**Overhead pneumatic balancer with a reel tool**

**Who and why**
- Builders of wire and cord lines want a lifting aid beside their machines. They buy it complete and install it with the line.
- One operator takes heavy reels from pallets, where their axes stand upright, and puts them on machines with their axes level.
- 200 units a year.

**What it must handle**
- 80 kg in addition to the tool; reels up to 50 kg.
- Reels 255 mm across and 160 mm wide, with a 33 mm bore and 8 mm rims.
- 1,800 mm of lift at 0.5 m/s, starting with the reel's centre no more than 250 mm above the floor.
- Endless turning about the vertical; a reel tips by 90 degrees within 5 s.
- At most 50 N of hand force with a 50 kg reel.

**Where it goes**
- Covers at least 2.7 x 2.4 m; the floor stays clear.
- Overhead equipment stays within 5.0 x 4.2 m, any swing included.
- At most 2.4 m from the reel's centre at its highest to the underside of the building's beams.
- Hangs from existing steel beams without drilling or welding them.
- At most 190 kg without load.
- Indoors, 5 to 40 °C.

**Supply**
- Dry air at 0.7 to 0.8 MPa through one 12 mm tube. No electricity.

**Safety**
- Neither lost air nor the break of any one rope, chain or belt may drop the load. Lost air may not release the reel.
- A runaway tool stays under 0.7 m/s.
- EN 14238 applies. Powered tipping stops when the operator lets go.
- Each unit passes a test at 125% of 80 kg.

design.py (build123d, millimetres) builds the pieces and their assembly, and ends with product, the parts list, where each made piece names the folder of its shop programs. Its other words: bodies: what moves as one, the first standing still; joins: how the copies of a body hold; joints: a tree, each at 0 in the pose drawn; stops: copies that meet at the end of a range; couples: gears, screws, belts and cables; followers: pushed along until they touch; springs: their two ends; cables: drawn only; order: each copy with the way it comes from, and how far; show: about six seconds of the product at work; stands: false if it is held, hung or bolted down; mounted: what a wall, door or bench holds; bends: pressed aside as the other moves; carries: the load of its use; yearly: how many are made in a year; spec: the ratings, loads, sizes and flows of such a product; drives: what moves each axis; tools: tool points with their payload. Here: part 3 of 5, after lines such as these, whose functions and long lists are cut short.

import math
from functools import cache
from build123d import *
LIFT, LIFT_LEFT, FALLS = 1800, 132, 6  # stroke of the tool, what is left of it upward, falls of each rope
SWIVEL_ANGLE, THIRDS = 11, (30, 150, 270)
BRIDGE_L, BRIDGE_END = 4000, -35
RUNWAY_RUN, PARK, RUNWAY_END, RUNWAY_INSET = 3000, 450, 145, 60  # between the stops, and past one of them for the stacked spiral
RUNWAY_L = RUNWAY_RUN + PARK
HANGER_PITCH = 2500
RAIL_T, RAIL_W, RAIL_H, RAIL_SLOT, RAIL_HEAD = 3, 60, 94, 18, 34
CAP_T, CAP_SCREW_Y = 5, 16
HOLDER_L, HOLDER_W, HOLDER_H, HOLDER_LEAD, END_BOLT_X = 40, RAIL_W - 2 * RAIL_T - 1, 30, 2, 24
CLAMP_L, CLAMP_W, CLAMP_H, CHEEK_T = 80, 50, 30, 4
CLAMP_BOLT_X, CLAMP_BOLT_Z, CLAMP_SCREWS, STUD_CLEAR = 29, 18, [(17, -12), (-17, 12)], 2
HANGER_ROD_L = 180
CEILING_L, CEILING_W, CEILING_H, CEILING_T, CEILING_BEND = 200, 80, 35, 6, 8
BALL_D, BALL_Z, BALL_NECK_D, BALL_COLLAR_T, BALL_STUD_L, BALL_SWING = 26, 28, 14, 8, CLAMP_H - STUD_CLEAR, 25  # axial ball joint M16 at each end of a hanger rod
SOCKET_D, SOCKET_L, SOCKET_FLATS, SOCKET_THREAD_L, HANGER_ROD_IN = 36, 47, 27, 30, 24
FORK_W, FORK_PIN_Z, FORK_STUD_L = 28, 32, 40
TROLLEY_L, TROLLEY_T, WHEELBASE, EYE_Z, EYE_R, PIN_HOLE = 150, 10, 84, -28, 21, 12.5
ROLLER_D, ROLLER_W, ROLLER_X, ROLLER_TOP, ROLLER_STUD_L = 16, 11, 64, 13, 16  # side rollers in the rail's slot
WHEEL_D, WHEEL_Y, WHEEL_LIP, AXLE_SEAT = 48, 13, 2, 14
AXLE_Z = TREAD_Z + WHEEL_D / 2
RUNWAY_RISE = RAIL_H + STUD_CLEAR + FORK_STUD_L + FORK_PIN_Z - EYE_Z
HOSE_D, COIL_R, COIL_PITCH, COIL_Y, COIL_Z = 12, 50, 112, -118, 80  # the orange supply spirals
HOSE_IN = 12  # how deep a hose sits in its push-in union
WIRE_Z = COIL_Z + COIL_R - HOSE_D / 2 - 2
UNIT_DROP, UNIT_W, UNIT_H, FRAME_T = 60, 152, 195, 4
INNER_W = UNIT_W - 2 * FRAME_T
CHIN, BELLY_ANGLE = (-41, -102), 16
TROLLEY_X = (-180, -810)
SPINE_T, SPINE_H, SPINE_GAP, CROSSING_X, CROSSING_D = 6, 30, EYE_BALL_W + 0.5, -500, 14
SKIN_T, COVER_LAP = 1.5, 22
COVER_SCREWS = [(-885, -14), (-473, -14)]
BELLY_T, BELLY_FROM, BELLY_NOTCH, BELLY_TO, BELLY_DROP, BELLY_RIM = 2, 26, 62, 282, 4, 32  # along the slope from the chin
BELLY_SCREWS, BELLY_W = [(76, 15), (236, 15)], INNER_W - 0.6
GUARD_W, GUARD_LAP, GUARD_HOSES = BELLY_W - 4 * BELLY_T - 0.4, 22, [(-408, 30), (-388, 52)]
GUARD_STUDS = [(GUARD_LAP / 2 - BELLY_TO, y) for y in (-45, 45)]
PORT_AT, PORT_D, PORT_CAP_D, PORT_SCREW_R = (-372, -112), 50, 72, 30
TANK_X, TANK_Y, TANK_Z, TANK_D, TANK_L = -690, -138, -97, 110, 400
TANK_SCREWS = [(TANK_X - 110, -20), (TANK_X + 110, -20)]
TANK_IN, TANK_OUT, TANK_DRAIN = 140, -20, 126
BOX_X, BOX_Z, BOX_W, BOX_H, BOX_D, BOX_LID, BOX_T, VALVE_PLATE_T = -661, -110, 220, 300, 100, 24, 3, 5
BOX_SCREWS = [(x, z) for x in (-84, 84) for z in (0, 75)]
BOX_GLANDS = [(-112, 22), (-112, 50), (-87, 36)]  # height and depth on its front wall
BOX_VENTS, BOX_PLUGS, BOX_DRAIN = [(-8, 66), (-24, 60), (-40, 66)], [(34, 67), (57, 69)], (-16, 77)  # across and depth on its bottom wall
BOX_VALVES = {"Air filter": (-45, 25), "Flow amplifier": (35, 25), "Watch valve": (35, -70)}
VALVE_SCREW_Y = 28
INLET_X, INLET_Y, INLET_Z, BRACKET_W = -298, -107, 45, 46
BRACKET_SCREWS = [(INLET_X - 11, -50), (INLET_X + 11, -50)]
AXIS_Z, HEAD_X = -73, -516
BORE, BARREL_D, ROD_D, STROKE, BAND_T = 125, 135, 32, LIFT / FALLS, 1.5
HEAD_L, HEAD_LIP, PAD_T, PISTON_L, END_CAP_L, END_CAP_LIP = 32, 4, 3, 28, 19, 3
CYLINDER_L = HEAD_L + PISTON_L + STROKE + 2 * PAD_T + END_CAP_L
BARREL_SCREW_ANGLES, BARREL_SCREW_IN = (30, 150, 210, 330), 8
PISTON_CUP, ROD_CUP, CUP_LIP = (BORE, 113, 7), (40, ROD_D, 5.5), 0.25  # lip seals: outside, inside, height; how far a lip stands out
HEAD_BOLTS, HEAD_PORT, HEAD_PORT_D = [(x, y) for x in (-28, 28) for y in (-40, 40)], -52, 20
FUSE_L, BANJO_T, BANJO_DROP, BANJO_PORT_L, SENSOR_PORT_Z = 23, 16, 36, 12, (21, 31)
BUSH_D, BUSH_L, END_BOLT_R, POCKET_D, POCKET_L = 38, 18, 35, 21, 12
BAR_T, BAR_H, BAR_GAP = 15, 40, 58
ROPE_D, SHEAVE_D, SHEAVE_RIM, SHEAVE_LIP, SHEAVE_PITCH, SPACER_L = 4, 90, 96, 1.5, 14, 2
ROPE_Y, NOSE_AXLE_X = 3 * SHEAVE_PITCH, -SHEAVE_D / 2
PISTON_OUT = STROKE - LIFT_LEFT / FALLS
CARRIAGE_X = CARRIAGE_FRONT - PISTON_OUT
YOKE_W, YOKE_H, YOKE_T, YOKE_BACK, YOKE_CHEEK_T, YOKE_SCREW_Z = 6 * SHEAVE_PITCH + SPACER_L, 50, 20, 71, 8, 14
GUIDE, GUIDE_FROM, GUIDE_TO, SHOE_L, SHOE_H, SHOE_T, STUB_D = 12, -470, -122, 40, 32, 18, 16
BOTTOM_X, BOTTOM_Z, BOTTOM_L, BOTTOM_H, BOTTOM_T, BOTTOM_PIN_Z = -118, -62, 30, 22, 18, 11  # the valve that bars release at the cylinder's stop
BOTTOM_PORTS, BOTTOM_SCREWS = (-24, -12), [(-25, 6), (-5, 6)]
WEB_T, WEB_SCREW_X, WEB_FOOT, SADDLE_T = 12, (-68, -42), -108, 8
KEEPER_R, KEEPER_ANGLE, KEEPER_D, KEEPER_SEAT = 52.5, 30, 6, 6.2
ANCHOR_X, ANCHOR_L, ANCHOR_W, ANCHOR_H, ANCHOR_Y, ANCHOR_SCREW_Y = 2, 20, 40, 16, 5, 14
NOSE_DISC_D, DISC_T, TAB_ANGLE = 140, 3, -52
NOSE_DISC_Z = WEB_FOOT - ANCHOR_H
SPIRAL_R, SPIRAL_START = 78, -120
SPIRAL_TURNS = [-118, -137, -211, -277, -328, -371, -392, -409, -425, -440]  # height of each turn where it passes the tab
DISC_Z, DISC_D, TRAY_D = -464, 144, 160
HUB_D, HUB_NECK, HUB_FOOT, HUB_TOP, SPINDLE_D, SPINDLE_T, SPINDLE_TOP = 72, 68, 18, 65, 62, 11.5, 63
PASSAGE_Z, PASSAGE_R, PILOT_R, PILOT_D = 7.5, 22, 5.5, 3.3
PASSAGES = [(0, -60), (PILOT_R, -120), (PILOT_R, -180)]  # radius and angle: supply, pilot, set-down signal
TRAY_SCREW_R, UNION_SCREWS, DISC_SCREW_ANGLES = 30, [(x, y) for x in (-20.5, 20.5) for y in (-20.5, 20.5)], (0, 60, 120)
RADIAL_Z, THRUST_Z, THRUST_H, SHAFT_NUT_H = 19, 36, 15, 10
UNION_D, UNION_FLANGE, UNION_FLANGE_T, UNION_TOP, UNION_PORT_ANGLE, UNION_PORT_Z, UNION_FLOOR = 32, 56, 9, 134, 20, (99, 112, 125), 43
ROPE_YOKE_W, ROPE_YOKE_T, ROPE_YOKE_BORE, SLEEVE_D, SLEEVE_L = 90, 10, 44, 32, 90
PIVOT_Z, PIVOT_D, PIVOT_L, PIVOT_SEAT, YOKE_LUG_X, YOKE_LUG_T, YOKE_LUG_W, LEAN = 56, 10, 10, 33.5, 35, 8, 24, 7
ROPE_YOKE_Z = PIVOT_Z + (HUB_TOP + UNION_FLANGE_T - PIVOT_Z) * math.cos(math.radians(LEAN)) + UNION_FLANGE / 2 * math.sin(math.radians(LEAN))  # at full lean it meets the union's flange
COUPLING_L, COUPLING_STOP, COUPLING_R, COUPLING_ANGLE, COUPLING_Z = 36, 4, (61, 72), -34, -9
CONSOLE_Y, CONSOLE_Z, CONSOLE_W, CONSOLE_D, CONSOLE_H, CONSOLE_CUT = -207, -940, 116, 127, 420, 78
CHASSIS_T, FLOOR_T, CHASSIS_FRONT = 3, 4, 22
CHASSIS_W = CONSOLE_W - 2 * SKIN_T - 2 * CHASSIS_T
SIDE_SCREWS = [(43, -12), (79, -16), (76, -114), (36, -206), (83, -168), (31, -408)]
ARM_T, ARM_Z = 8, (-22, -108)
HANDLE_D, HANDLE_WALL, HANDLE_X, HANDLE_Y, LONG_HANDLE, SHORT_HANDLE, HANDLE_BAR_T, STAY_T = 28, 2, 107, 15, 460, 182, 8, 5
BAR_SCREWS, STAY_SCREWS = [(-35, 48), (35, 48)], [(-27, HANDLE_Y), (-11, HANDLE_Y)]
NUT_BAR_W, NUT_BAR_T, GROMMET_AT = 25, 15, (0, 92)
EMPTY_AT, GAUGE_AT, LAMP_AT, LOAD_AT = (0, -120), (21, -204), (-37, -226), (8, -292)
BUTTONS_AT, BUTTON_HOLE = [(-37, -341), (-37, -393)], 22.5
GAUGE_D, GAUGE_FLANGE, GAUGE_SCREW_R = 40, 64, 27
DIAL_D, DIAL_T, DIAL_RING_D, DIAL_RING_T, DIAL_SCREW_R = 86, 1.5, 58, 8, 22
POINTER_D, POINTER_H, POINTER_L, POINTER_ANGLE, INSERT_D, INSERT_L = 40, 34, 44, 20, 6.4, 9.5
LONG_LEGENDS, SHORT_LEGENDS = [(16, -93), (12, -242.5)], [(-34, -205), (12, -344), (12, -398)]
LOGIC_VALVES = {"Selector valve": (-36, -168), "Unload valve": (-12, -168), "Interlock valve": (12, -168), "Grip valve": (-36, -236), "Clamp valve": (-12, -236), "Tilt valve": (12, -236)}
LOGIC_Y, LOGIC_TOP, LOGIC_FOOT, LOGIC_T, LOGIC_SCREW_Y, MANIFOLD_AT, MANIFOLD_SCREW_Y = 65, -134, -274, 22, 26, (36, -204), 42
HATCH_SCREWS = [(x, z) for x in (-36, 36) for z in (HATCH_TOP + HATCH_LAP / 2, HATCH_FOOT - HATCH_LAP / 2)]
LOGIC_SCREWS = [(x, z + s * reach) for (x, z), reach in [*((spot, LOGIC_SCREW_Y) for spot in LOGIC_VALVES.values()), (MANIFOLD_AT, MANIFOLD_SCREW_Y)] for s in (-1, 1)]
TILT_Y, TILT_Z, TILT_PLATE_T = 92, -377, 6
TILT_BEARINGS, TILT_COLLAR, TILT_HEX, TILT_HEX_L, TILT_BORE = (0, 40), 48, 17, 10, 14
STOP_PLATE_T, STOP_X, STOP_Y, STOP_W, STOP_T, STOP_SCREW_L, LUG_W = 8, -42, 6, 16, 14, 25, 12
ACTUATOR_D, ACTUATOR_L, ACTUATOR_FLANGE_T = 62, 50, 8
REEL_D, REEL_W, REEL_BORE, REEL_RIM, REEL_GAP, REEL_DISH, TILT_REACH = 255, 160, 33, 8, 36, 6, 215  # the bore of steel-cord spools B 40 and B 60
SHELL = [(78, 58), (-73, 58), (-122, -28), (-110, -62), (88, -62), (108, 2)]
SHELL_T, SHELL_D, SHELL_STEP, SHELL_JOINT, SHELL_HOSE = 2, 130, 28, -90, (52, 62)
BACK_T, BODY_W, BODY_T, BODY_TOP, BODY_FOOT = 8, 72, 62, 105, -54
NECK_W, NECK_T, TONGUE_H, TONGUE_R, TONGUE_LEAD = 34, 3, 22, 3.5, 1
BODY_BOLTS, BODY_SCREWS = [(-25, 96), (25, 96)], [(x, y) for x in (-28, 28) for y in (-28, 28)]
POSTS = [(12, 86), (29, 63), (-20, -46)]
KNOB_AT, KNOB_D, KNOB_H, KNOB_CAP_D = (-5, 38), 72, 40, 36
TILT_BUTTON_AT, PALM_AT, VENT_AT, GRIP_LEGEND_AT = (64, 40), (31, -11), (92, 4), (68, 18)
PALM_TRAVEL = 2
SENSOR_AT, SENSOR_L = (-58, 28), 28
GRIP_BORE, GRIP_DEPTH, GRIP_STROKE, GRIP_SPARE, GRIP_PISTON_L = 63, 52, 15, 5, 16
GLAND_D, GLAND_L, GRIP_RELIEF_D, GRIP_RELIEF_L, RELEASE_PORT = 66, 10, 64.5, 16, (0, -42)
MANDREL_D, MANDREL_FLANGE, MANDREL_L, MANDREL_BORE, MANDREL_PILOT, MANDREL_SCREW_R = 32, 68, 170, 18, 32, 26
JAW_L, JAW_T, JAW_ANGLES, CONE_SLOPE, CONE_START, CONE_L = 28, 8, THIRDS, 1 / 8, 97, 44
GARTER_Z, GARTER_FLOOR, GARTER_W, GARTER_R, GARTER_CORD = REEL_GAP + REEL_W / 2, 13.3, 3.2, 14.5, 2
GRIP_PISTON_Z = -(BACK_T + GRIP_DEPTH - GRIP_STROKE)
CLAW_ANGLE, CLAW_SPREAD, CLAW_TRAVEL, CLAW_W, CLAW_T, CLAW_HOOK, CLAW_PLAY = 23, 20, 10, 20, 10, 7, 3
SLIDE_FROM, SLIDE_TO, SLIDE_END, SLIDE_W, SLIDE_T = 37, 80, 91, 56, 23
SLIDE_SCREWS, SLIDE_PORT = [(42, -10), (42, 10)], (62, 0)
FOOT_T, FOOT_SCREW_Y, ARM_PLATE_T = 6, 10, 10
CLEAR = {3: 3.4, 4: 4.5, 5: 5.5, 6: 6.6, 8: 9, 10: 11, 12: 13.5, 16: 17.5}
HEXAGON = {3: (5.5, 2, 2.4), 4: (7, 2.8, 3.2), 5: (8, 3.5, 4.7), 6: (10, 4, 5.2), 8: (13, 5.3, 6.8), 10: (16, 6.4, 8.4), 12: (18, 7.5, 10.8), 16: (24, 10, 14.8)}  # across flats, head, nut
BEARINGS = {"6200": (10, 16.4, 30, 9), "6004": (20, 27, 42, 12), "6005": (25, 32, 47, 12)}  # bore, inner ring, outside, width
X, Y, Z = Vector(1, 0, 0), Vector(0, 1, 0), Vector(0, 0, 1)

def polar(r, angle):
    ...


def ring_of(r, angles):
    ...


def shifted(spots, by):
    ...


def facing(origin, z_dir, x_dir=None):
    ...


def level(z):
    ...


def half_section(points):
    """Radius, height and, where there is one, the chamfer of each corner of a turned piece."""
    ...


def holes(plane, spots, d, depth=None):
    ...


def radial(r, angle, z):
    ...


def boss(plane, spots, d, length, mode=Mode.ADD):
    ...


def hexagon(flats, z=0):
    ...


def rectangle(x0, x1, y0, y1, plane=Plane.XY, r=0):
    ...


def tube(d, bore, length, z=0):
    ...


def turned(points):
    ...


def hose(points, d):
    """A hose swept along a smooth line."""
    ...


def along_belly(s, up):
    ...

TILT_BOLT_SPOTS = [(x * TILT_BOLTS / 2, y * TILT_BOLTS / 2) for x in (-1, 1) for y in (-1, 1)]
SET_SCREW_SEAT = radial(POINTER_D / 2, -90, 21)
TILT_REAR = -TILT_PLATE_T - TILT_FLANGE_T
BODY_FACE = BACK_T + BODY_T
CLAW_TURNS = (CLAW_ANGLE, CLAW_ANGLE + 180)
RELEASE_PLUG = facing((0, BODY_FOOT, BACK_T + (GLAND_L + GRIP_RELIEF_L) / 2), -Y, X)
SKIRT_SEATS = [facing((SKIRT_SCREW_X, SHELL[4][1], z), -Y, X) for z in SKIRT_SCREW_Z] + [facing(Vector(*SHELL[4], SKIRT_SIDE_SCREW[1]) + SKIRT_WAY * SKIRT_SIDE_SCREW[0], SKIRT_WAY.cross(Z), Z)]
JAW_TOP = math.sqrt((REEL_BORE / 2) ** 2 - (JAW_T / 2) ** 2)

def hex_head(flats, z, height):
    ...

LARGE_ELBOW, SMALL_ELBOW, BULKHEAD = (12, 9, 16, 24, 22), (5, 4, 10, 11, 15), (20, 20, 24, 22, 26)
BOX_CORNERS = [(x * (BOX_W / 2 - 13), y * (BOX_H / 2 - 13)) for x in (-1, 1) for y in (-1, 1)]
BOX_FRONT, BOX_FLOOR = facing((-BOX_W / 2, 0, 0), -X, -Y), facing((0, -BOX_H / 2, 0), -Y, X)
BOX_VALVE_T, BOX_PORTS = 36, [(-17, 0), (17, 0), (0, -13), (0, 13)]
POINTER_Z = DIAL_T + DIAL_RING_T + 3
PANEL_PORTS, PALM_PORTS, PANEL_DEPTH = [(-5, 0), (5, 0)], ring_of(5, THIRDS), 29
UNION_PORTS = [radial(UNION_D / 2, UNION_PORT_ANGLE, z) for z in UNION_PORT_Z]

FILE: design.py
ACTUATOR_REAR = TILT_REAR - ACTUATOR_L
ACTUATOR_PORTS = facing((0, -ACTUATOR_D / 2 - 6, ACTUATOR_REAR + 12), -Y, X)


def make_tilt_actuator():
    with BuildPart() as piece:
        extrude(rectangle(-32, 32, -32, 32, level(TILT_REAR), r=6), -ACTUATOR_FLANGE_T)
        revolve(half_section([(0, ACTUATOR_REAR), (ACTUATOR_D / 2, ACTUATOR_REAR, 2), (ACTUATOR_D / 2, TILT_REAR), (0, TILT_REAR)]), Axis.Z)
        boss(ACTUATOR_PORTS.offset(-10), [(-7, 0), (7, 0)], 8, 10)
        holes(Plane.XY, [(0, 0)], 20.1)
        holes(Plane.XY, TILT_BOLT_SPOTS, CLEAR[6])
    return piece.part


def make_vane_shaft():
    with BuildPart() as piece:
        boss(level(ACTUATOR_REAR), [(0, 0)], 20, ACTUATOR_L + 0.5)
        extrude(hexagon(TILT_HEX - 0.1, TILT_REAR), 10.5)
        holes(Plane.XY, [(0, 0)], TILT_BORE)
    return piece.part


SLIDE_RODS = [(y, -SLIDE_T / 2) for y in (-19, 0, 19)]


def make_claw_cylinder():
    with BuildPart() as piece:
        extrude(rectangle(SLIDE_FROM, SLIDE_TO, -SLIDE_W / 2, SLIDE_W / 2, r=2), -SLIDE_T)
        holes(Plane.YZ.offset(SLIDE_TO), SLIDE_RODS, 8.05, 31)
        holes(Plane.XY, SLIDE_SCREWS, CLEAR[5])
        holes(Plane.XY, [SLIDE_PORT], 4, 5)
    return piece.part


def make_claw_slide():
    with BuildPart() as piece:
        extrude(rectangle(-SLIDE_W / 2, SLIDE_W / 2, 1 - SLIDE_T, -1, Plane.YZ.offset(SLIDE_END), r=2), SLIDE_TO + 3 - SLIDE_END, dir=X)
        boss(Plane.YZ.offset(SLIDE_TO - 28), SLIDE_RODS, 8, 32)
        holes(Plane.YZ.offset(SLIDE_END), [(s * FOOT_SCREW_Y, -SLIDE_T / 2) for s in (-1, 1)], 5, 8)
    return piece.part


CHECK_PORTS, SPLITTER_PORTS, STAR_REACH, STAR_HEIGHT = (35, 140, 195), (0, 55, 115, 170), 15, 12


def star_fitting(height, angles):
    """Screws into an M5 port; its push-in ports stand round it."""
    with BuildPart() as piece:
        revolve(half_section([(0, -5), (2.5, -5, 0.4), (2.5, 0), (7, 0), (7, height), (0, height)]), Axis.Z)
        add(hex_head(10, height, 4))
        for angle in angles:
            boss(radial(0, angle, STAR_HEIGHT), [(0, 0)], 8, STAR_REACH)
    return piece.part


SENSOR_TOP = BACK_T + SENSOR_L


def make_reel_sensor():
    with BuildPart() as piece:
        revolve(half_section([(0, SENSOR_TOP - 6), (9.5, SENSOR_TOP - 6), (9.5, BACK_T), (6, BACK_T), (6, 6 - REEL_GAP, 0.8), (3.03, 6 - REEL_GAP), (3.03, -10), (0, -10)]), Axis.Z)
        extrude(hexagon(19, BACK_T), 8)
        boss(level(SENSOR_TOP - 6), PANEL_PORTS, 8, 6)
    return piece.part


def make_sensor_plunger():
    return turned([(0, -REEL_GAP - REEL_DISH), (3, -REEL_GAP - REEL_DISH, 1), (3, -10), (0, -10)])


def make_guide_band():
    with BuildPart() as piece:
        add(tube(BORE - 0.05, BORE - 2 * BAND_T, 9.7, -4.85))
        extrude(rectangle(0, BORE, -2, 2), 10, both=True, mode=Mode.SUBTRACT)
    return piece.part


def lip_seal(outside, inside, height):
    """A U-cup, open toward +z. Only its two thin lips touch, and the air presses them on."""
    out, inner, top, wall = outside / 2, inside / 2, height / 2, (outside - inside) / 12
    return turned([(inner + 0.3, -top), (out - 0.3, -top), (out - 0.3, 0), (out + CUP_LIP, top - 0.7), (out + CUP_LIP - wall, top), (out - 0.6 - wall, -0.3 * top), (inner + 0.6 + wall, -0.3 * top),
                   (inner - CUP_LIP + wall, top), (inner - CUP_LIP, top - 0.7), (inner + 0.3, 0)])


def make_reel():
    r, bore, half = REEL_D / 2, REEL_BORE / 2, REEL_W / 2
    side = [(58, half - REEL_RIM), (r, half - REEL_RIM, 2.5), (r, half, 2.5), (r - 7, half), (r - 9, half - REEL_DISH), (48, half - REEL_DISH), (42, half), (bore, half)]
    return turned([(x, -z, *edge) for x, z, *edge in side] + side[::-1])


def make_wire_pack():
    return tube(REEL_D - 15, 116, REEL_W - 2 * REEL_RIM, REEL_RIM - REEL_W / 2)


# ================================================================ Spiral hoses
def coil(fixed, last, top, flare):
    """A supply spiral in its rail's frame, from the bulkhead union at x = fixed to x = last; a turn is highest at x = top. It widens over so many eighths of a turn, clear of its wire."""
    count, points = round(abs(last - fixed) / COIL_PITCH * 8), []
    for k in range(count + 1):
        x = fixed + (last - fixed) * k / count
        grown = min(max(k - 1, 0) / flare, 1)
        up, side = polar(COIL_R * grown * grown * (3 - 2 * grown), 360 * (x - top) / COIL_PITCH)
        points.append((x, COIL_Y + side, COIL_Z + up))
    return points


BRIDGE_START = BRIDGE_END - BRIDGE_L
UNION_REACH = BULKHEAD[1] - CAP_T - HOSE_IN
INLET_MOUTH = (INLET_X + 30.1 - BRIDGE_START, INLET_Y, INLET_Z + 47 - UNIT_DROP)
TOW_MOUTH = (RUNWAY_END - COIL_Y, -RUNWAY_INSET - CAP_T - BULKHEAD[3], COIL_Z + BULKHEAD[4] + 0.1 - RUNWAY_RISE)


def make_bridge_spiral():
    x, y, z = INLET_MOUTH
    lead = [(-24, 24, 104), (22, 12, 82), (42, 0, 42), (30, 0, 10), (9, 0, 0.3), (4, 0, 0), (0, 0, 0)]
    return hose(coil(UNION_REACH, x - 61, x - 61, 7) + [(x + a, y + b, z + c) for a, b, c in lead], HOSE_D)


def make_runway_spiral():
    x, y, z = TOW_MOUTH
    lead = [(18, 0, 96), (6, 0, 50), (0, 0, 12), (0, 0, 5), (0, 0, 0)]
    return hose(coil(RUNWAY_L - UNION_REACH, x + 42, x + 42 + COIL_PITCH / 4, 10) + [(x + a, y + b, z + c) for a, b, c in lead], HOSE_D)


SPIRAL_END = TAB_ANGLE + 360 * (len(SPIRAL_TURNS) - 1)


def make_hanging_spiral():
    points = []
    for k in range(12 * len(SPIRAL_TURNS) - 9):
        angle = SPIRAL_START + (SPIRAL_END - SPIRAL_START) * k / (12 * len(SPIRAL_TURNS) - 10)
        turn, part = divmod(max(angle - TAB_ANGLE, 0) / 360, 1)
        upper, lower = SPIRAL_TURNS[int(turn)], SPIRAL_TURNS[min(int(turn) + 1, len(SPIRAL_TURNS) - 1)]
        part = min(max(part - 0.05, 0) / 0.45, 1) if turn == 0 else min(part / 0.85, 1) if lower == SPIRAL_TURNS[-1] else part
        points.append((*polar(SPIRAL_R, angle), upper + (lower - upper) * part))
    return hose(points, HOSE_D - 0.2)


# ================================================================ Where each copy stands, and how it gets there
PLACES, BODIES = {}, {"runways": []}
JOINS, JOINTS = [], []


def place(name, body, where):
    PLACES.setdefault(name, []).append(where)
    BODIES.setdefault(body, []).append(copy := f"{name}-{len(PLACES[name])}")
    return copy


def point(frame, *xyz):
    return [round(v, 3) for v in (frame * Pos(*xyz)).position]


def heading(frame, way):
    return [round(v, 5) for v in (frame * Pos(Vector(way).normalized())).position - frame.position]


def put(copies, way=Z, travel=60, frame=Location()):
    return {"put": copies if isinstance(copies, list) else [copies], "from": heading(frame, way), "travel": travel}


def led(copies, *moves):
    """Brought in by several straight moves, given from its place outward."""
    return {"put": copies if isinstance(copies, list) else [copies], "path": [list(m) for m in moves]}


def fit(name, body, places, travel=60, way=Z, join=()):
    """One step for each copy, which comes along an axis of its own."""
    steps = []
    for where in places if isinstance(places, list) else [places]:
        steps.append(put(copy := place(name, body, where), way, travel, where))
        JOINS.extend([copy, other, join[-1]] for other in join[:-1])
    return steps


def last(name):
    return f"{name}-{len(PLACES[name])}"


def group(name, steps, step):
    return [{"group": name, "steps": steps}, {**step, "put": ["@" + name]}]


def on(frame, spots, z=0):
    return [frame * Pos(x, y, z) for x, y in spots]


def toward(frame, origin, z_dir, x_dir=None):
    return frame * facing(origin, z_dir, x_dir).location


def joint(name, kind, parent, body, frame, axis, travel=None, **more):
    JOINTS.append({"name": name, "type": kind, "on": parent, "moves": body, "at": point(frame, 0, 0, 0), "axis": heading(frame, axis), **({"range": travel} if travel else {}), **more})


def bearing(number, shaft, housing, where, way=Z, travel=60):
    return put([place(f"Bearing {number} inner ring", shaft, where), place(f"Bearing {number} outer ring", housing, where)], way, travel, where)


FLIP = Rot(180, 0, 0)
# The product hangs, and z 0 lies under the raised reel. The bridge is installed 3460 over the shop floor, so that the full lift ends 200 above it.
BRIDGE_Z = UNIT_DROP - CONSOLE_Z - TILT_Z + TILT_REACH + REEL_D / 2
BRIDGE = Pos(BRIDGE_START, 0, BRIDGE_Z)
RUNWAY_X = (BRIDGE_START + RUNWAY_INSET, BRIDGE_END - RUNWAY_INSET)
RUNWAYS = [Pos(x, RUNWAY_END, BRIDGE_Z + RUNWAY_RISE) * Rot(0, 0, -90) for x in RUNWAY_X]
UNIT = Pos(0, 0, BRIDGE_Z - UNIT_DROP)
NEAR_SIDE, FAR_SIDE = toward(UNIT, (0, -UNIT_W / 2, 0), -Y, X), toward(UNIT, (0, UNIT_W / 2, 0), Y, -X)
MIDDLE = toward(UNIT, (0, 0, 0), -Y, X)
SLOPE = UNIT * Pos(CHIN[0], 0, CHIN[1]) * Rot(0, -BELLY_ANGLE, 0)
CYLINDER = toward(UNIT, (HEAD_X, 0, AXIS_Z), X, Y)
BOTTOM = toward(UNIT, (BOTTOM_X, -INNER_W / 2, BOTTOM_Z), Y, -X)

BANJO = CYLINDER * Pos(0, HEAD_PORT, FUSE_L)
BOX = FAR_SIDE * Pos(-BOX_X, BOX_Z, SKIN_T)
TANK = UNIT * Pos(TANK_X, TANK_Y, TANK_Z)
INLET = toward(UNIT, (INLET_X, INLET_Y + 13, INLET_Z), -Y, X)
HUB = UNIT * Pos(0, 0, DISC_Z)
STEM = HUB * Rot(0, 0, SWIVEL_ANGLE)
SWIVEL_ELBOWS = "Small elbow", "Signal elbow", "Signal elbow"
UNION_ELBOWS = [HUB * port.location * Rot(0, 0, 90) for port in UNION_PORTS]
SPINDLE_ELBOWS = [STEM * Pos(*polar(PASSAGE_R, a)) * Rot(0, 0, a + 45) * FLIP for _, a in PASSAGES]
COUPLINGS = [toward(STEM, (*polar(r, COUPLING_ANGLE), COUPLING_Z), (*polar(1, COUPLING_ANGLE + 90), 0)) for r in COUPLING_R]
LOOP_TIE = toward(UNIT, (-398, 58, -250), (-0.3, 0.2, -1), (-1, 0, 0.3))
CONSOLE = STEM * Pos(0, CONSOLE_Y, CONSOLE_Z - DISC_Z)
PANEL = toward(CONSOLE, (0, 0, 0), -Y, X)
BACK_WALL = toward(CONSOLE, (0, CONSOLE_D, 0), Y, -X)
TILT = toward(CONSOLE, (0, TILT_Y, TILT_Z), Y - Z, X)
GRIPPER = toward(CONSOLE, (0, TILT_Y + TILT_REACH - REEL_GAP - REEL_W / 2, TILT_Z - TILT_REACH), -Y, X)
MANDREL = GRIPPER * FLIP
REEL = MANDREL * Pos(0, 0, REEL_GAP + REEL_W / 2)


def trolley(frame, body):
    """A plate with a ball joint in its eye, four wheels that roll on the treads of the rail's two halves, and two side rollers that run between its lips."""
    steps, eye = fit("Trolley plate", body, toward(frame, (0, 0, 0), -Y, X)), toward(frame, (0, 0, EYE_Z), Y)
    steps.append(put([place("Eye ring", body, eye), place("Eye ball", body, eye)], Z, 30, eye))
    JOINS.append([last("Eye ring"), last("Trolley plate"), "press"])
    for x in (-ROLLER_X, ROLLER_X):
        seat, name = frame * Pos(x, 0, ROLLER_TOP) * FLIP, f"side roller {len(PLACES.get('Side roller', [])) + 1}"
        steps.append(put([place("Roller stud", body, seat), place("Side roller", name, seat)], Z, 30, seat))
        joint(name, "hinge", body, name, seat * Pos(0, 0, ROLLER_W / 2), Z)
    for x in (-WHEELBASE / 2, WHEELBASE / 2):
        steps += fit("Wheel axle", body, toward(frame, (x, 0, AXLE_Z), Y), join=(last("Trolley plate"), "press"))
        for side in (1, -1):
            hub = toward(frame, (x, side * WHEEL_Y, AXLE_Z), side * Y, X)
            name = f"wheel {len(PLACES.get('Wheel', [])) + 1}"
            steps += group(name, fit("Wheel", name, hub) + [bearing("6200", body, name, hub)], put([], Z, 40, hub))
            steps += fit("Wheel clip", body, hub * Pos(0, 0, BEARINGS["6200"][3]) * Rot(0, 0, 90 * side), 30, -X, (last("Wheel axle"), "snap"))
            JOINS.append([last("Wheel"), last("Bearing 6200 outer ring"), "press"])
            joint(name, "hinge", body, name, hub, Z)
    return steps


def rail(name, body, frame, length):
    steps = fit(name, body, frame, way=Y)
    return steps + fit(name, body, frame * Pos(length, 0, 0) * Rot(0, 0, 180), way=Y, join=(last(name), "weld"))  # one unbroken MAG seam in the groove of the head


def clamp(body, frame):
    steps = fit("Clamp block", body, frame) + fit("Clamp cheek", body, [frame, frame * Rot(0, 0, 180)], way=Y)
    for x in (-CLAMP_BOLT_X, CLAMP_BOLT_X):
        steps += fit("Clamp bolt", body, toward(frame, (x, -CLAMP_W / 2 - CHEEK_T, CLAMP_BOLT_Z), -Y), 90)
        steps += fit("Lock nut M8", body, toward(frame, (x, CLAMP_W / 2 + CHEEK_T, CLAMP_BOLT_Z), Y))
    return steps + fit("Clamp screw", body, on(frame, CLAMP_SCREWS, CLAMP_H))


def rail_stop(body, end, buffer, depth=0):
    """A holder, so far inside the rail's end, on its through bolt."""
    seat = end * Pos(-depth, 0, 0)
    holder = fit("Buffer holder", body, seat * Pos(0, 0, AXLE_Z), way=X)
    if buffer:
        holder += fit("Rail buffer", body, toward(seat, (-HOLDER_L, 0, AXLE_Z), -X))
        holder = group(f"buffer {len(PLACES['Rail buffer'])}", holder, put([], X, depth + 100, end))
    return holder + fit("End bolt", body, toward(seat, (-END_BOLT_X, -RAIL_W / 2, AXLE_Z), -Y), 100) + fit("Lock nut M10", body, toward(seat, (-END_BOLT_X, RAIL_W / 2, AXLE_Z), Y))


def rail_ends(body, frame, length, wired, fed_at, park=0):
    steps = []
    for x, turn in ((0, 180), (length, 0)):
        end = frame * Pos(x, 0, 0) * Rot(0, 0, turn)
        steps += rail_stop(body, end, True, park) + rail_stop(body, end, False) if x and park else rail_stop(body, end, True)
        steps += fit("Wire cap" if wired else "Rail cap", body, toward(frame, (x or -CAP_T, 0, 0), X, Y), way=Z if x else -Z)
        steps += fit("Cap screw", body, [toward(end, (CAP_T, s * CAP_SCREW_Y, AXLE_Z), X) for s in (-1, 1)])
        if wired:
            out = X if x else -X
            wire, union = (toward(frame, Vector(x, COIL_Y, z) + out * CAP_T, out, Z) for z in (WIRE_Z, COIL_Z))
            steps += group(f"wire end {len(PLACES['Wire cap'])}", fit("Rope terminal", body, wire * Pos(0, 0, -28) * FLIP) + fit("Nut M8", body, wire * Pos(0, 0, -CAP_T) * FLIP, way=-Z),
                           put([], -Z, 60, wire))
            steps += fit("Lock nut M8", body, wire)
            if x == fed_at:
                steps += fit("Bulkhead union", body, union) + fit("Bulkhead nut", body, union * Pos(0, 0, -CAP_T) * FLIP)
    return steps


def ball_joint(seat, way):
    return [put([place("Ball stud", "runways", seat), place("Ball socket", "runways", seat * Pos(0, 0, BALL_Z))], way, 60, seat)]


def runway(frame):
    """It hangs like a pendulum: each rod has a ball joint at both ends, so that it carries only tension."""
    steps = rail("Runway half", "runways", frame, RUNWAY_L)
    lower = CLAMP_H + BALL_Z + SOCKET_L
    upper = lower + HANGER_ROD_L - 2 * HANGER_ROD_IN
    roof = upper + SOCKET_L + BALL_Z
    for side in (-1, 1):
        hanger = frame * Pos((RUNWAY_RUN + side * HANGER_PITCH) / 2, 0, RAIL_H)
        steps += clamp("runways", hanger) + ball_joint(hanger * Pos(0, 0, CLAMP_H), Z) + fit("Hanger rod", "runways", hanger * Pos(0, 0, upper + HANGER_ROD_IN))
        steps += fit("Nut M16", "runways", [hanger * Pos(0, 0, lower), hanger * Pos(0, 0, upper - HEXAGON[16][2])], HANGER_ROD_L) + ball_joint(hanger * Pos(0, 0, roof) * FLIP, -Z)
        steps += fit("Ceiling plate", "runways", hanger * Pos(0, 0, roof)) + fit("Nut M16", "runways", hanger * Pos(0, 0, roof + CEILING_T))
    return steps


def pinned(body, frame, half):
    """The bolt through a trolley's eye."""
    return fit("Trolley bolt", body, toward(frame, (0, -half, EYE_Z), -Y), 70) + fit("Lock nut M12", body, toward(frame, (0, half, EYE_Z), Y))


def crane():
    steps, girder = [], rail("Bridge half", "bridge", BRIDGE, BRIDGE_L)
    for k, (frame, x) in enumerate(zip(RUNWAYS, RUNWAY_X), 1):
        steps += group(f"runway {k}", runway(frame), put([], -Z, 100))
        rolling = trolley(frame * Pos(RUNWAY_END, 0, 0), "bridge")
        steps += group(f"bridge trolley {k}", rolling, put([], Y, RUNWAY_END + TROLLEY_L))
        link = Pos(x, 0, BRIDGE_Z + RAIL_H)
        fork = fit("Fork joint", "bridge", link * Pos(0, 0, STUD_CLEAR + FORK_STUD_L)) + fit("Fork nut", "bridge", link * Pos(0, 0, CLAMP_H), way=-Z)
        girder += clamp("bridge", link) + group(f"fork {k}", fork, put([]))
    steps += group("bridge", girder, put([], -Z, 100))
    for k, frame in enumerate(RUNWAYS):
        steps += pinned("bridge", frame * Pos(RUNWAY_END, 0, 0), FORK_W / 2) + rail_ends("runways", frame, RUNWAY_L, k == 0, RUNWAY_L, PARK)
    for k, x in enumerate(TROLLEY_X[::-1], 1):
        rolling = trolley(Pos(x, 0, BRIDGE_Z), "unit")
        steps += group(f"unit trolley {k}", rolling, put([], X, BRIDGE_END - x + TROLLEY_L))
    return steps + rail_ends("bridge", BRIDGE, BRIDGE_L, True, 0)


def weld_nuts(d, body, sheet, face, spots, t):
    """Behind a sheet of thickness t, whose outside is the face."""
    return fit(f"Weld nut M{d}", body, [p * FLIP for p in on(face, spots, -t)], 15, join=(last(sheet), "weld"))


def unit_frame():
    """MAG-welded in a jig, then powder-coated."""
    steps = fit("Frame top", "unit", UNIT) + weld_nuts(6, "unit", "Frame top", UNIT, BRACKET_SCREWS, FRAME_T)
    for side in (-1, 1):
        steps += fit("Spine bar", "unit", MIDDLE * Pos(0, 0, side * (SPINE_GAP + SPINE_T) / 2 - SPINE_T / 2), way=Y, join=("Frame top-1", "weld"))
    for name, side, face, mounts in (("Tank side", 1, NEAR_SIDE, TANK_SCREWS), ("Valve side", -1, FAR_SIDE, shifted(BOX_SCREWS, (-BOX_X, BOX_Z)))):
        wall = fit(name, "unit", MIDDLE * Pos(0, 0, side * (UNIT_W - FRAME_T) / 2 - FRAME_T / 2), join=("Frame top-1", "weld"))
        wall += weld_nuts(6, "unit", name, face, mounts, FRAME_T) + weld_nuts(5, "unit", name, face, [(side * x, z) for x, z in COVER_SCREWS], FRAME_T)
        wall += fit("Guide bar", "unit", toward(UNIT, (GUIDE_FROM, -side * (INNER_W - GUIDE) / 2, AXIS_Z), X, Y), way=side * X, join=(last(name), "weld"))
        wall += fit("Axle saddle", "unit", MIDDLE * Pos(NOSE_AXLE_X, AXIS_Z, side * (INNER_W - SADDLE_T) / 2 - SADDLE_T / 2), way=-side * Z, join=(last(name), "weld"))
        steps += group(name.lower(), wall, put([], -side * Y, 60))
    for turn in (180, 0):
        steps.append(put(place("Cross bar", "unit", CYLINDER * Rot(0, 0, turn)), -Z, 220))
        JOINS.extend([last("Cross bar"), side, "weld"] for side in ("Tank side-1", "Valve side-1"))
    return steps


def lift_cylinder():
    rod = CYLINDER * Pos(0, 0, -HEAD_L - PAD_T - PISTON_OUT)
    rear = CYLINDER * Pos(0, 0, -CYLINDER_L)
    head = fit("Cylinder head", "unit", CYLINDER) + fit("Rod bush", "unit", CYLINDER, join=("Cylinder head-1", "press"))
    head += fit("Rod seal", "unit", CYLINDER * Pos(0, 0, 7 - HEAD_L) * FLIP) + fit("Head seal", "unit", CYLINDER * Pos(0, 0, 7 - HEAD_L), way=-Z)
    head += fit("Front pad", "unit", CYLINDER * Pos(0, 0, -HEAD_L - PAD_T), way=-Z, join=("Cylinder head-1", "glue"))
    head += fit("Cylinder barrel", "unit", rear * Pos(0, 0, END_CAP_LIP), way=-Z)
    head += fit("Barrel screw", "unit", [CYLINDER * radial(BARREL_D / 2, a, -HEAD_LIP - BARREL_SCREW_IN).location for a in BARREL_SCREW_ANGLES])
    piston = fit("Piston", "carriage", rod) + fit("Piston seal", "carriage", rod * Pos(0, 0, -7)) + fit("Guide band", "carriage", rod * Pos(0, 0, 9 - PISTON_L), way=-Z)
    piston += group("rod", fit("Piston rod", "carriage", rod) + fit("Neck seal", "carriage", rod * Pos(0, 0, -2), way=-Z), put([], X))
    cap = fit("End cap", "unit", rear) + fit("Piston stop", "unit", on(rear, ring_of(END_BOLT_R, THIRDS), END_CAP_L - POCKET_L))
    cap += fit("Stop bolt", "unit", [p * FLIP for p in on(rear, ring_of(END_BOLT_R, THIRDS))]) + fit("Silencer", "unit", rear * FLIP)
    steps = head + group("piston", piston, put([], -X, CYLINDER_L + 40)) + group("end cap", cap, put([], -X))
    return steps + fit("Barrel screw", "unit", [rear * radial(BARREL_D / 2, a, END_CAP_LIP + BARREL_SCREW_IN).location for a in BARREL_SCREW_ANGLES])


def sheave(body, x, y, way, lip=-Y):
    centre = toward(UNIT, (x, y, AXIS_Z), -lip, X)
    name = f"sheave {len(PLACES.get('Sheave', [])) + 1}"
    steps = fit("Sheave", name, centre) + [bearing("6004", body, name, centre * Pos(0, 0, -BEARINGS["6004"][3] / 2))]
    JOINS.append([last("Sheave"), last("Bearing 6004 outer ring"), "press"])
    joint(name, "hinge", body, name, centre, Z)
    return group(name, steps, put([], way, 110))


def spacer(body, x, y, way):
    return [put(place("Sheave spacer", body, toward(UNIT, (x, y - SPACER_L / 2, AXIS_Z), Y)), way, 110)]


def carriage():
    axle = MIDDLE * Pos(CARRIAGE_X, AXIS_Z, 0)
    steps = fit("Carriage axle", "carriage", axle) + spacer("carriage", CARRIAGE_X, 0, Y)
    for side in (-1, 1):
        for k in range(FALLS // 2):
            steps += sheave("carriage", CARRIAGE_X, side * (k + 0.5) * SHEAVE_PITCH, side * Y) + spacer("carriage", CARRIAGE_X, side * (k + 1) * SHEAVE_PITCH, side * Y)
        steps += fit("Yoke cheek", "carriage", axle * Pos(0, 0, -side * (YOKE_W + YOKE_CHEEK_T) / 2), way=-side * Z, join=("Carriage axle-1", "press"))
    steps += fit("Yoke bar", "carriage", CYLINDER * Pos(0, 0, CARRIAGE_X - YOKE_BACK - HEAD_X), way=-Z)
    for side in (-1, 1):
        cheek = toward(UNIT, (CARRIAGE_X, side * (YOKE_W / 2 + YOKE_CHEEK_T), AXIS_Z), side * Y, X)
        steps += fit("Yoke screw", "carriage", on(cheek, [(YOKE_T / 2 - YOKE_BACK, s * YOKE_SCREW_Z) for s in (-1, 1)]))
        steps += fit("Guide shoe", "carriage", cheek, join=("Carriage axle-1", "press"))
    return steps


def nose_block():
    """Each sheave's lip faces the web, so that none can walk off its bearing."""
    steps = fit("Nose web", "unit", MIDDLE) + fit("Rope anchor", "unit", UNIT * Pos(ANCHOR_X, 0, NOSE_DISC_Z), way=-Z, join=("Nose web-1", "weld"))
    steps += fit("Nose axle", "unit", MIDDLE * Pos(NOSE_AXLE_X, AXIS_Z, 0), INNER_W)
    for side in (-1, 1):
        for k in range(1, FALLS // 2 + 1):
            steps += spacer("unit", NOSE_AXLE_X, side * (k - 0.5) * SHEAVE_PITCH, side * Y) + sheave("unit", NOSE_AXLE_X, side * k * SHEAVE_PITCH, side * Y, -side * Y)
        steps += fit("Axle sleeve", "unit", toward(UNIT, (NOSE_AXLE_X, side * (ROPE_Y + BEARINGS["6004"][3] / 2), AXIS_Z), side * Y))
    return steps + fit("Rope keeper", "unit", MIDDLE * Pos(NOSE_AXLE_X, AXIS_Z, 0) * Pos(*polar(KEEPER_R, KEEPER_ANGLE)), INNER_W)


def nose_disc():
    steps = fit("Nose disc", "unit", UNIT * Pos(0, 0, NOSE_DISC_Z) * Rot(0, 0, TAB_ANGLE))
    for seat in on(UNIT, [(0, -ROPE_Y), (0, ROPE_Y)], NOSE_DISC_Z):
        steps += fit("Fairlead", "unit", seat * Pos(0, 0, -DISC_T), 30, -Z) + fit("Fairlead nut", "unit", seat, 30)
    return steps


def belly():
    """The grey cover under the pulley block, and the black guard that shuts the way to the carriage behind it."""
    steps = fit("Belly cover", "unit", SLOPE)
    for side in (-1, 1):
        steps += weld_nuts(4, "unit", "Belly cover", toward(SLOPE, (0, side * BELLY_W / 2, 0), side * Y, -side * X), [(side * s, up) for s, up in BELLY_SCREWS], BELLY_T)
    steps += fit("Guard stud", "unit", on(SLOPE, GUARD_STUDS, -BELLY_DROP), 20, -Z, ("Belly cover-1", "press"))
    steps += [put(place("Belly guard", "unit", UNIT), Z, 60, SLOPE)] + fit("Nut M4", "unit", on(SLOPE, GUARD_STUDS, BELLY_T + SKIN_T - BELLY_DROP), 20)
    return steps + fit("Guard grommet", "unit", [seat * FLIP for seat in on(UNIT, GUARD_HOSES, -UNIT_H)], join=("Belly guard-1", "snap"))


def valve_box():
    plate = BOX * Pos(0, 0, BOX_T + VALVE_PLATE_T)
    steps = fit("Valve box", "unit", BOX) + fit("Box grommet", "unit", on(BOX * BOX_FRONT.location, [(-y, z) for y, z in BOX_GLANDS]), join=("Valve box-1", "snap"))
    floor = BOX * BOX_FLOOR.location
    for name, nut, spots in (("Silencer", "Thin nut M8", BOX_VENTS), ("Box plug", "Nut M5", BOX_PLUGS)):
        steps += fit(name, "unit", on(floor, spots)) + fit(nut, "unit", [p * FLIP for p in on(floor, spots, -BOX_T)], 20)
    valves = fit("Valve plate", "unit", BOX * Pos(0, 0, BOX_T))
    for name, (x, y) in BOX_VALVES.items():
        valves += fit(name, "unit", plate * Pos(x, y)) + fit("Box valve screw", "unit", on(plate, [(x, y + s * VALVE_SCREW_Y) for s in (-1, 1)], BOX_VALVE_T))
    steps += group("valve plate", valves, put([], Y, 130)) + fit("Mounting screw", "unit", on(plate, BOX_SCREWS), 130)
    return steps + fit("Valve box lid", "unit", BOX * Pos(0, 0, BOX_D)) + fit("Lid screw", "unit", on(BOX, BOX_CORNERS, BOX_D + 15))


def lifting_unit():
    steps = group("frame", unit_frame(), put([])) + group("cylinder", lift_cylinder(), put([], -X, CYLINDER_L + 80))
    steps += fit("Head bolt", "unit", on(CYLINDER, HEAD_BOLTS, BAR_T))
    steps += fit("Flow fuse", "unit", CYLINDER * Pos(0, HEAD_PORT)) + fit("Blocking valve", "unit", BANJO, 30) + fit("Banjo bolt", "unit", BANJO * Pos(0, 0, BANJO_T))
    steps += fit("Load sensor", "unit", CYLINDER * Pos(0, -HEAD_PORT))
    steps += group("carriage", carriage(), led([], X * (GUIDE_TO + SHOE_L / 2 + 2 - CARRIAGE_X), Z * -200))
    steps += fit("Bottom valve", "unit", BOTTOM) + fit("Belly screw", "unit", [p * FLIP for p in on(BOTTOM, BOTTOM_SCREWS, -FRAME_T)])
    steps += group("nose block", nose_block(), put([], -Z, 160)) + fit("Web screw", "unit", on(UNIT, [(x, 0) for x in WEB_SCREW_X]))
    steps += fit("Rope stop", "unit", [toward(UNIT, (ANCHOR_X + ANCHOR_L / 2, s * ANCHOR_Y, AXIS_Z - SHEAVE_D / 2), X) for s in (-1, 1)]) + group("nose disc", nose_disc(), put([], -Z))
    steps += fit("Disc screw", "unit", [UNIT * Pos(ANCHOR_X, s * ANCHOR_SCREW_Y, NOSE_DISC_Z - DISC_T) * FLIP for s in (-1, 1)])
    steps += group("belly", belly(), put([], -Z, 60, SLOPE))
    cover = fit("Cylinder cover", "unit", UNIT) + fit("Cover wall", "unit", MIDDLE * Pos(0, 0, -UNIT_W / 2 - SKIN_T), way=-Z, join=("Cylinder cover-1", "weld"))  # spot welds
    steps += group("grey cover", cover, put([], -Z, UNIT_H + 20))
    for wall, side in ((NEAR_SIDE, 1), (FAR_SIDE, -1)):
        steps += fit("Belly screw", "unit", on(wall, [(side * x, z) for x, z in (along_belly(*spot) for spot in BELLY_SCREWS)]))
        steps += fit("Cover screw", "unit", on(wall, [(side * x, z) for x, z in COVER_SCREWS], SKIN_T))
    port = FAR_SIDE * Pos(-PORT_AT[0], PORT_AT[1])
    steps += fit("Port cap", "unit", port) + fit("Port screw", "unit", on(port, ring_of(PORT_SCREW_R, THIRDS), 4))
    steps += fit("Air tank", "unit", TANK, way=-Y) + fit("Mounting screw", "unit", on(NEAR_SIDE, TANK_SCREWS, -UNIT_W / 2 - TANK_Y - TANK_D / 2 + 1))
    steps += fit("Check valve elbow", "unit", TANK * Pos(TANK_IN, 0, TANK_D / 2 + 3)) + fit("Large elbow", "unit", TANK * Pos(TANK_OUT, 0, TANK_D / 2 + 3))
    steps += fit("Drain valve", "unit", TANK * Pos(TANK_DRAIN, 0, -TANK_D / 2 - 3) * FLIP) + valve_box()
    for k, side in enumerate((1, -1), 1):
        steps += fit("Spine grommet", "unit", toward(UNIT, (CROSSING_X, side * (SPINE_GAP / 2 + SPINE_T), SPINE_H / 2), side * Y), join=(f"Spine bar-{k}", "snap"))
    steps += fit("Inlet bracket", "unit", UNIT * Pos(INLET_X, 0, 0)) + fit("Bracket screw", "unit", on(UNIT, BRACKET_SCREWS, FRAME_T))
    return steps + fit("Inlet valve", "unit", INLET) + fit("Inlet screw", "unit", on(INLET, [(-13, 0), (13, 0)], 26))


def rope_yoke():
    """Welded, then reamed in line."""
    steps = fit("Rope yoke", "yoke", HUB * Pos(0, 0, ROPE_YOKE_Z))
    return steps + fit("Yoke lug", "yoke", [toward(HUB, (s * YOKE_LUG_X, 0, PIVOT_Z), s * X, s * Y) for s in (-1, 1)], way=-Y, join=("Rope yoke-1", "weld"))


def swivel():
    top = HUB * Pos(0, 0, ROPE_YOKE_Z + ROPE_YOKE_T)
    steps = fit("Swivel housing", "hub", HUB) + [bearing("6005", "tool", "hub", HUB * Pos(0, 0, RADIAL_Z), -Z)]
    JOINS.append([last("Bearing 6005 outer ring"), "Swivel housing-1", "press"])
    steps += fit("Hose tray", "hub", HUB * Pos(0, 0, HUB_FOOT - DISC_T), way=-Z) + fit("Tray screw", "hub", [p * FLIP for p in on(HUB, ring_of(TRAY_SCREW_R, (60, 180, 300)), HUB_FOOT - DISC_T)])
    spindle = fit("Swivel spindle", "tool", STEM) + fit("Passage plug", "tool", [STEM * radial(SPINDLE_D / 2 - 0.1, a, PASSAGE_Z).location for _, a in PASSAGES])
    steps += group("spindle", spindle, put([], -Z, 110))
    steps += [put([place("Thrust race", "hub", HUB * Pos(0, 0, THRUST_Z)), place("Thrust washer", "tool", HUB * Pos(0, 0, THRUST_Z))])]
    steps += fit("Shaft nut", "tool", STEM * Pos(0, 0, THRUST_Z + THRUST_H))
    steps += [put([place("Rotary union", "hub", HUB), place("Union rotor", "tool", STEM)])] + fit("Union screw", "hub", on(HUB, UNION_SCREWS, HUB_TOP + UNION_FLANGE_T - 5))
    steps += group("rope yoke", rope_yoke(), put([], Z, 100)) + fit("Pivot screw", "hub", [HUB * radial(PIVOT_SEAT, a, PIVOT_Z).location for a in (0, 180)], 30)
    for name, seat in zip(SWIVEL_ELBOWS, UNION_ELBOWS):
        steps += fit(name, "hub", seat, 20)
    for side in (-1, 1):
        rope = top * Pos(0, side * ROPE_Y)
        steps += fit("Rope terminal", "yoke", rope * Pos(0, 0, 16)) + [led(place("Lock nut M8", "yoke", rope * Pos(0, 0, -ROPE_YOKE_T) * FLIP), Z * -17, Y * side * 30)]
        steps += fit("Rope sleeve", "yoke", rope, 70)
    steps += fit("Stem disc", "tool", STEM * Pos(0, 0, -DISC_T), 70, -Z) + fit("Disc screw", "tool", [p * FLIP for p in on(STEM, ring_of(PASSAGE_R, DISC_SCREW_ANGLES), -DISC_T)])
    for name, seat in zip(SWIVEL_ELBOWS, SPINDLE_ELBOWS):
        steps += fit(name, "tool", seat)
    return steps


def chassis():
    """Welded, with the stem."""
    sides = [f"Chassis side-{k}" for k in (1, 2)]
    steps = fit("Chassis back", "tool", CONSOLE) + weld_nuts(4, "tool", "Chassis back", BACK_WALL, HATCH_SCREWS, CHASSIS_T)
    for side in (-1, 1):
        wall = fit("Chassis side", "tool", toward(CONSOLE, (side * (CHASSIS_W + CHASSIS_T) / 2, 0, 0), X, Y), join=("Chassis back-1", "weld"))
        wall += weld_nuts(5, "tool", "Chassis side", toward(CONSOLE, (side * (CHASSIS_W / 2 + CHASSIS_T), 0, 0), side * X, side * Y), [(side * y, z) for y, z in SIDE_SCREWS[1:]], CHASSIS_T)
        steps += group(last("Chassis side").lower(), wall, put([], side * X, 60, CONSOLE))
        if side < 0:
            steps += fit("Logic plate", "tool", PANEL * Pos(0, 0, -LOGIC_Y), way=X, join=(*sides, "weld"))
    steps += fit("Nut bar", "tool", CONSOLE, 80, -Y, (*sides, "weld")) + fit("Tilt plate", "tool", TILT, join=(*sides, "weld"))
    floor = fit("Chassis floor", "tool", CONSOLE * Pos(0, 0, -CONSOLE_H), join=(*sides, "weld"))
    floor += weld_nuts(6, "tool", "Chassis floor", CONSOLE * Pos(0, 0, -CONSOLE_H) * FLIP, [(x, -y) for x, y in STAY_SCREWS], FLOOR_T)
    steps += group("chassis floor", floor, put([], -Z))
    steps += fit("Stop block", "tool", TILT * Pos(STOP_X, STOP_Y + STOP_T / 2), join=("Tilt plate-1", "weld"))
    steps += fit("Stem arm", "tool", [CONSOLE * Pos(0, -CONSOLE_Y, z) for z in ARM_Z], way=Y, join=("Chassis back-1", "weld"))
    return steps + fit("Stem", "tool", STEM, 160, join=("Stem arm-1", "Stem arm-2", "weld"))


def panel_unit(parts, body, where, skin, knob=None):
    """A 22 mm device, and its nut behind the panel. knob: the body of its parts that move."""
    return [put([place(name, knob if knob and k else body, where) for k, name in enumerate(parts)], Z, 60, where)] + fit("Panel nut", body, where * Pos(0, 0, -skin) * FLIP)


def front_panel():
    empty, gauge, load = (PANEL * Pos(*spot) for spot in (EMPTY_AT, GAUGE_AT, LOAD_AT))
    steps = fit("Console cover", "tool", CONSOLE) + fit("Button collar", "tool", on(PANEL, BUTTONS_AT), join=("Console cover-1", "weld"))
    steps += fit("Long legend plate", "tool", on(PANEL, LONG_LEGENDS), join=("Console cover-1", "glue")) + fit("Short legend plate", "tool", on(PANEL, SHORT_LEGENDS), join=("Console cover-1", "glue"))
    steps += fit("Empty regulator", "tool", empty, 180, -Z) + fit("Regulator nut", "tool", empty)
    steps += [put([place(name, "tool", gauge) for name in ("Gauge", "Gauge dial")], Z, 60, gauge)] + fit("Gauge screw", "tool", on(gauge, ring_of(GAUGE_SCREW_R, (90, 210, 330)), 3))
    steps += fit("Nut M3", "tool", [p * FLIP for p in on(gauge, ring_of(GAUGE_SCREW_R, (90, 210, 330)), -SKIN_T)], 30)
    steps += fit("Load regulator", "tool", load, 180, -Z) + fit("Dial plate", "tool", load) + fit("Dial ring", "tool", load * Pos(0, 0, DIAL_T))
    steps += fit("Dial screw", "tool", on(load, ring_of(DIAL_SCREW_R, (5, 125, 245)), DIAL_T + DIAL_RING_T))
    knob = load * Pos(0, 0, POINTER_Z) * Rot(0, 0, POINTER_ANGLE)
    seat = knob * SET_SCREW_SEAT.location
    pointer = fit("Pointer knob", "tool", knob) + fit("Knob insert", "tool", seat * Pos(0, 0, -INSERT_L - 1), join=("Pointer knob-1", "press"))  # melted in by its knurl
    steps += group("pointer", pointer, put([], Z, 60, knob)) + fit("Knob set screw", "tool", seat, 25)
    for parts, spot in ((("Grip indicator", "Indicator lens"), LAMP_AT), (("Clamp button", "Clamp button cap"), BUTTONS_AT[0]), (("Release button", "Release button cap"), BUTTONS_AT[1])):
        steps += panel_unit(parts, "tool", PANEL * Pos(*spot), SKIN_T)
    return steps


def tilt_barrel():
    steps = fit("Tilt barrel", "tool", TILT)
    for seat in (TILT * Pos(0, 0, TILT_BEARINGS[0]), TILT * Pos(0, 0, TILT_BEARINGS[1]) * FLIP):
        steps.append(put([place("Taper cone", "gripper", seat), place("Taper cup", "tool", seat)], -Z, 60, seat))
        JOINS.append([last("Taper cup"), "Tilt barrel-1", "press"])
    return steps


def console():
    steps = group("chassis", chassis(), put([])) + fit("Console grommet", "tool", CONSOLE * Pos(*GROMMET_AT), join=("Chassis back-1", "snap"))
    for name, (x, z) in {**LOGIC_VALVES, "Manifold": MANIFOLD_AT}.items():
        steps += fit(name, "tool", toward(CONSOLE, (x, LOGIC_Y, z), Y, -X), 90)
    steps += fit("Valve screw", "tool", [toward(CONSOLE, (x, LOGIC_Y + LOGIC_T, z), Y) for x, z in LOGIC_SCREWS], 90)
    neck = fit("Tilt shaft", "gripper", TILT) + fit("Stop plate", "gripper", TILT * Pos(0, 0, TILT_COLLAR), join=("Tilt shaft-1", "weld"))
    neck += fit("Neck front", "gripper", GRIPPER * Pos(0, 0, BODY_FACE), way=-Y, join=("Stop plate-1", "weld"))
    neck += fit("Neck cheek", "gripper", [toward(GRIPPER, (s * (NECK_W - NECK_T) / 2, 0, 0), -X, Z) for s in (-1, 1)], way=-Y, join=("Neck front-1", "Stop plate-1", "weld"))
    stop = toward(TILT, (STOP_X, 0, TILT_COLLAR + STOP_PLATE_T / 2), Y)
    steps += fit("Stop screw", "tool", stop * Pos(0, 0, STOP_SCREW_L)) + fit("Thin nut M6", "tool", stop * Pos(0, 0, STOP_Y) * FLIP, 20)
    steps += group("tilt barrel", tilt_barrel(), put([], -Z, 200, TILT)) + group("neck", neck, put([], Z, 90, TILT)) + fit("Shaft nut", "gripper", TILT * FLIP, 180)
    steps += [put([place("Tilt actuator", "tool", TILT), place("Vane shaft", "gripper", TILT)], -Z, 180, TILT)]
    steps += fit("Actuator screw", "tool", [p * FLIP for p in on(TILT, TILT_BOLT_SPOTS, TILT_REAR - ACTUATOR_FLANGE_T)], 180)
    steps += group("front panel", front_panel(), put([], -Y, CONSOLE_D + 40, CONSOLE))
    steps += fit("Side screw", "tool", [toward(CONSOLE, (s * CONSOLE_W / 2, y, z), s * X) for s in (-1, 1) for y, z in SIDE_SCREWS])
    steps += fit("Hatch", "tool", BACK_WALL, 30) + fit("Hatch screw", "tool", on(BACK_WALL, HATCH_SCREWS, SKIN_T), 30)
    handles = fit("Handle bar", "tool", CONSOLE)
    for name, side in (("Long handle", -1), ("Short handle", 1)):
        handles += fit(name, "tool", CONSOLE * Pos(side * HANDLE_X, HANDLE_Y), way=-Z, join=("Handle bar-1", "weld"))
    handles += fit("Handle stay", "tool", CONSOLE * Pos(0, HANDLE_Y), way=-Z, join=("Long handle-1", "weld"))
    steps += group("handles", handles, put([], -Y, 130, CONSOLE)) + fit("Handle screw", "tool", on(CONSOLE, BAR_SCREWS, HANDLE_BAR_T))
    steps += fit("Stay screw", "tool", [p * FLIP for p in on(CONSOLE, STAY_SCREWS, -CONSOLE_H - STAY_T)])
    return steps + fit("Tube plug", "tool", CONSOLE * Pos(HANDLE_X, HANDLE_Y, -SHORT_HANDLE) * FLIP, join=("Short handle-1", "press"))

def rim_claw(turn, body, arm, angles):
    frame = GRIPPER * Rot(0, 0, turn)
    foot = toward(frame, (SLIDE_END, 0, 0), X, Y)
    steps = [put([place("Claw cylinder", "gripper", frame), place("Claw slide", body, frame)], -Z, 60, frame)] + fit("Claw cylinder screw", "gripper", [p * FLIP for p in on(frame, SLIDE_SCREWS, -SLIDE_T)])
    jaw = fit(arm, body, frame * Pos(0, 0, -SLIDE_T - 1)) + fit("Claw foot", body, foot, way=Y, join=(last(arm), "weld"))
    for angle in angles:
        seat = frame * Rot(0, 0, angle) * Pos(REEL_D / 2, 0, -SLIDE_T - 1)
        jaw += fit("Claw", body, seat, way=X) + fit("Claw screw", body, toward(seat, (CLAW_T, 0, -ARM_PLATE_T / 2), X))
    joint(body, "slide", "gripper", body, frame * Pos(SLIDE_TO, 0, -SLIDE_T / 2), X, [0, CLAW_TRAVEL])
    return steps, group(body, jaw, put([], X, 60, frame)) + fit("Foot screw", body, on(foot, [(s * FOOT_SCREW_Y, -SLIDE_T / 2) for s in (-1, 1)], FOOT_T))


def gripper():
    face, gland, piston = GRIPPER * Pos(0, 0, BODY_FACE), GRIPPER * Pos(0, 0, BACK_T), MANDREL * Pos(0, 0, GRIP_PISTON_Z)
    steps = fit("Back plate", "gripper", GRIPPER) + fit("Mandrel", "gripper", MANDREL)
    steps += fit("Mandrel screw", "gripper", on(GRIPPER, ring_of(MANDREL_SCREW_R, (0, 90, 180, 270)), BACK_T)) + fit("Mandrel cone", "cone", MANDREL, 200, -Z)
    rings = fit("Grip gland", "gripper", gland) + fit("Gland seal", "gripper", gland * Pos(0, 0, GLAND_L / 2)) + fit("Push rod seal", "gripper", gland * Pos(0, 0, GLAND_L / 2))
    steps += group("grip gland", rings, put([], Z, 60, gland))
    sealed = fit("Grip piston", "cone", piston) + fit("Grip seal", "cone", piston * Pos(0, 0, 6), way=-Z) + fit("Screw seal", "cone", piston * Pos(0, 0, GRIP_PISTON_L - 6.6))
    steps += group("grip piston", sealed, put([], -Z, 60, piston)) + fit("Piston screw", "cone", piston * FLIP)
    body = fit("Gripper body", "gripper", GRIPPER) + fit("Passage plug", "gripper", GRIPPER * RELEASE_PLUG.offset(-0.1).location)
    steps += group("gripper body", body, put([], Z, 80, GRIPPER)) + fit("Body screw", "gripper", on(face, BODY_SCREWS), 90) + fit("Body bolt", "gripper", on(face, BODY_BOLTS), 90)
    for k, angle in enumerate(JAW_ANGLES, 1):
        steps += fit("Mandrel jaw", f"jaw {k}", MANDREL * Rot(0, 0, angle), way=X)
        joint(f"jaw {k}", "slide", "gripper", f"jaw {k}", MANDREL * Rot(0, 0, angle) * Pos(JAW_TOP - 4, 0, GARTER_Z), X, [-GRIP_STROKE * CONE_SLOPE, 0])
    steps += fit("Garter ring", "gripper", MANDREL * Pos(0, 0, GARTER_Z), 70) + fit("Grip check valve", "gripper", face) + fit("Release splitter", "gripper", face * Pos(*RELEASE_PORT))
    steps += [put([place(name, "gripper", GRIPPER * Pos(*SENSOR_AT)) for name in ("Reel sensor", "Sensor plunger")], Z, 80, GRIPPER)]
    claws = [rim_claw(CLAW_TURNS[0], "right claws", "Claw fork", (-CLAW_SPREAD, CLAW_SPREAD)), rim_claw(CLAW_TURNS[1], "left claw", "Claw finger", (0,))]
    return steps + claws[0][0] + claws[1][0], claws[0][1] + claws[1][1]


def gripper_cover():
    face, front = GRIPPER * Pos(0, 0, BODY_FACE), GRIPPER * Pos(0, 0, SHELL_D + SHELL_T)
    shell = fit("Shell front", "gripper", GRIPPER * Pos(0, 0, SHELL_D))
    for name in ("Right skirt", "Left skirt"):
        shell += fit(name, "gripper", GRIPPER, way=-Z, join=("Shell front-1", "weld"))
    shell += fit("Shell grommet", "gripper", toward(GRIPPER, (SHELL_HOSE[0], SHELL[0][1], SHELL_HOSE[1]), Y), join=("Right skirt-1", "snap"))
    shell += panel_unit(("Tilt button", "Tilt button cap"), "gripper", front * Pos(*TILT_BUTTON_AT), SHELL_T)
    shell += panel_unit(("Palm valve", "Palm knob", "Palm rivet"), "gripper", front * Pos(*PALM_AT), SHELL_T, "palm knob")
    joint("palm knob", "slide", "gripper", "palm knob", front * Pos(*PALM_AT, 4), Z, [-PALM_TRAVEL, 0], holds_by="hand")  # the valve's own spring returns it
    for seat in SKIRT_SEATS:
        shell += fit("Skirt screw", "gripper", GRIPPER * seat.location, 20) + fit("Nut M4", "gripper", GRIPPER * seat.offset(-SHELL_T).location * FLIP, 20)
    shell += fit("Short legend plate", "gripper", front * Pos(*GRIP_LEGEND_AT), join=("Shell front-1", "glue"))
    steps = fit("Cover post", "gripper", on(face, POSTS)) + fit("Knob post", "gripper", face * Pos(*KNOB_AT)) + group("gripper cover", shell, put([], Z, SHELL_D + 20, GRIPPER))
    knob = front * Pos(*KNOB_AT)
    steps += fit("Shell screw", "gripper", on(front, POSTS)) + fit("Tilt knob", "gripper", knob) + fit("Knob screw", "gripper", knob * Pos(0, 0, KNOB_H - 18), 120)
    return steps + fit("Knob cap", "gripper", knob * Pos(0, 0, KNOB_H - 6), join=("Tilt knob-1", "press"))


def tied(name, body, where, to):
    JOINS.append([copy := place(name, body, where), to, "tie"])
    return [{"put": [copy], "in_place": "tied"}]
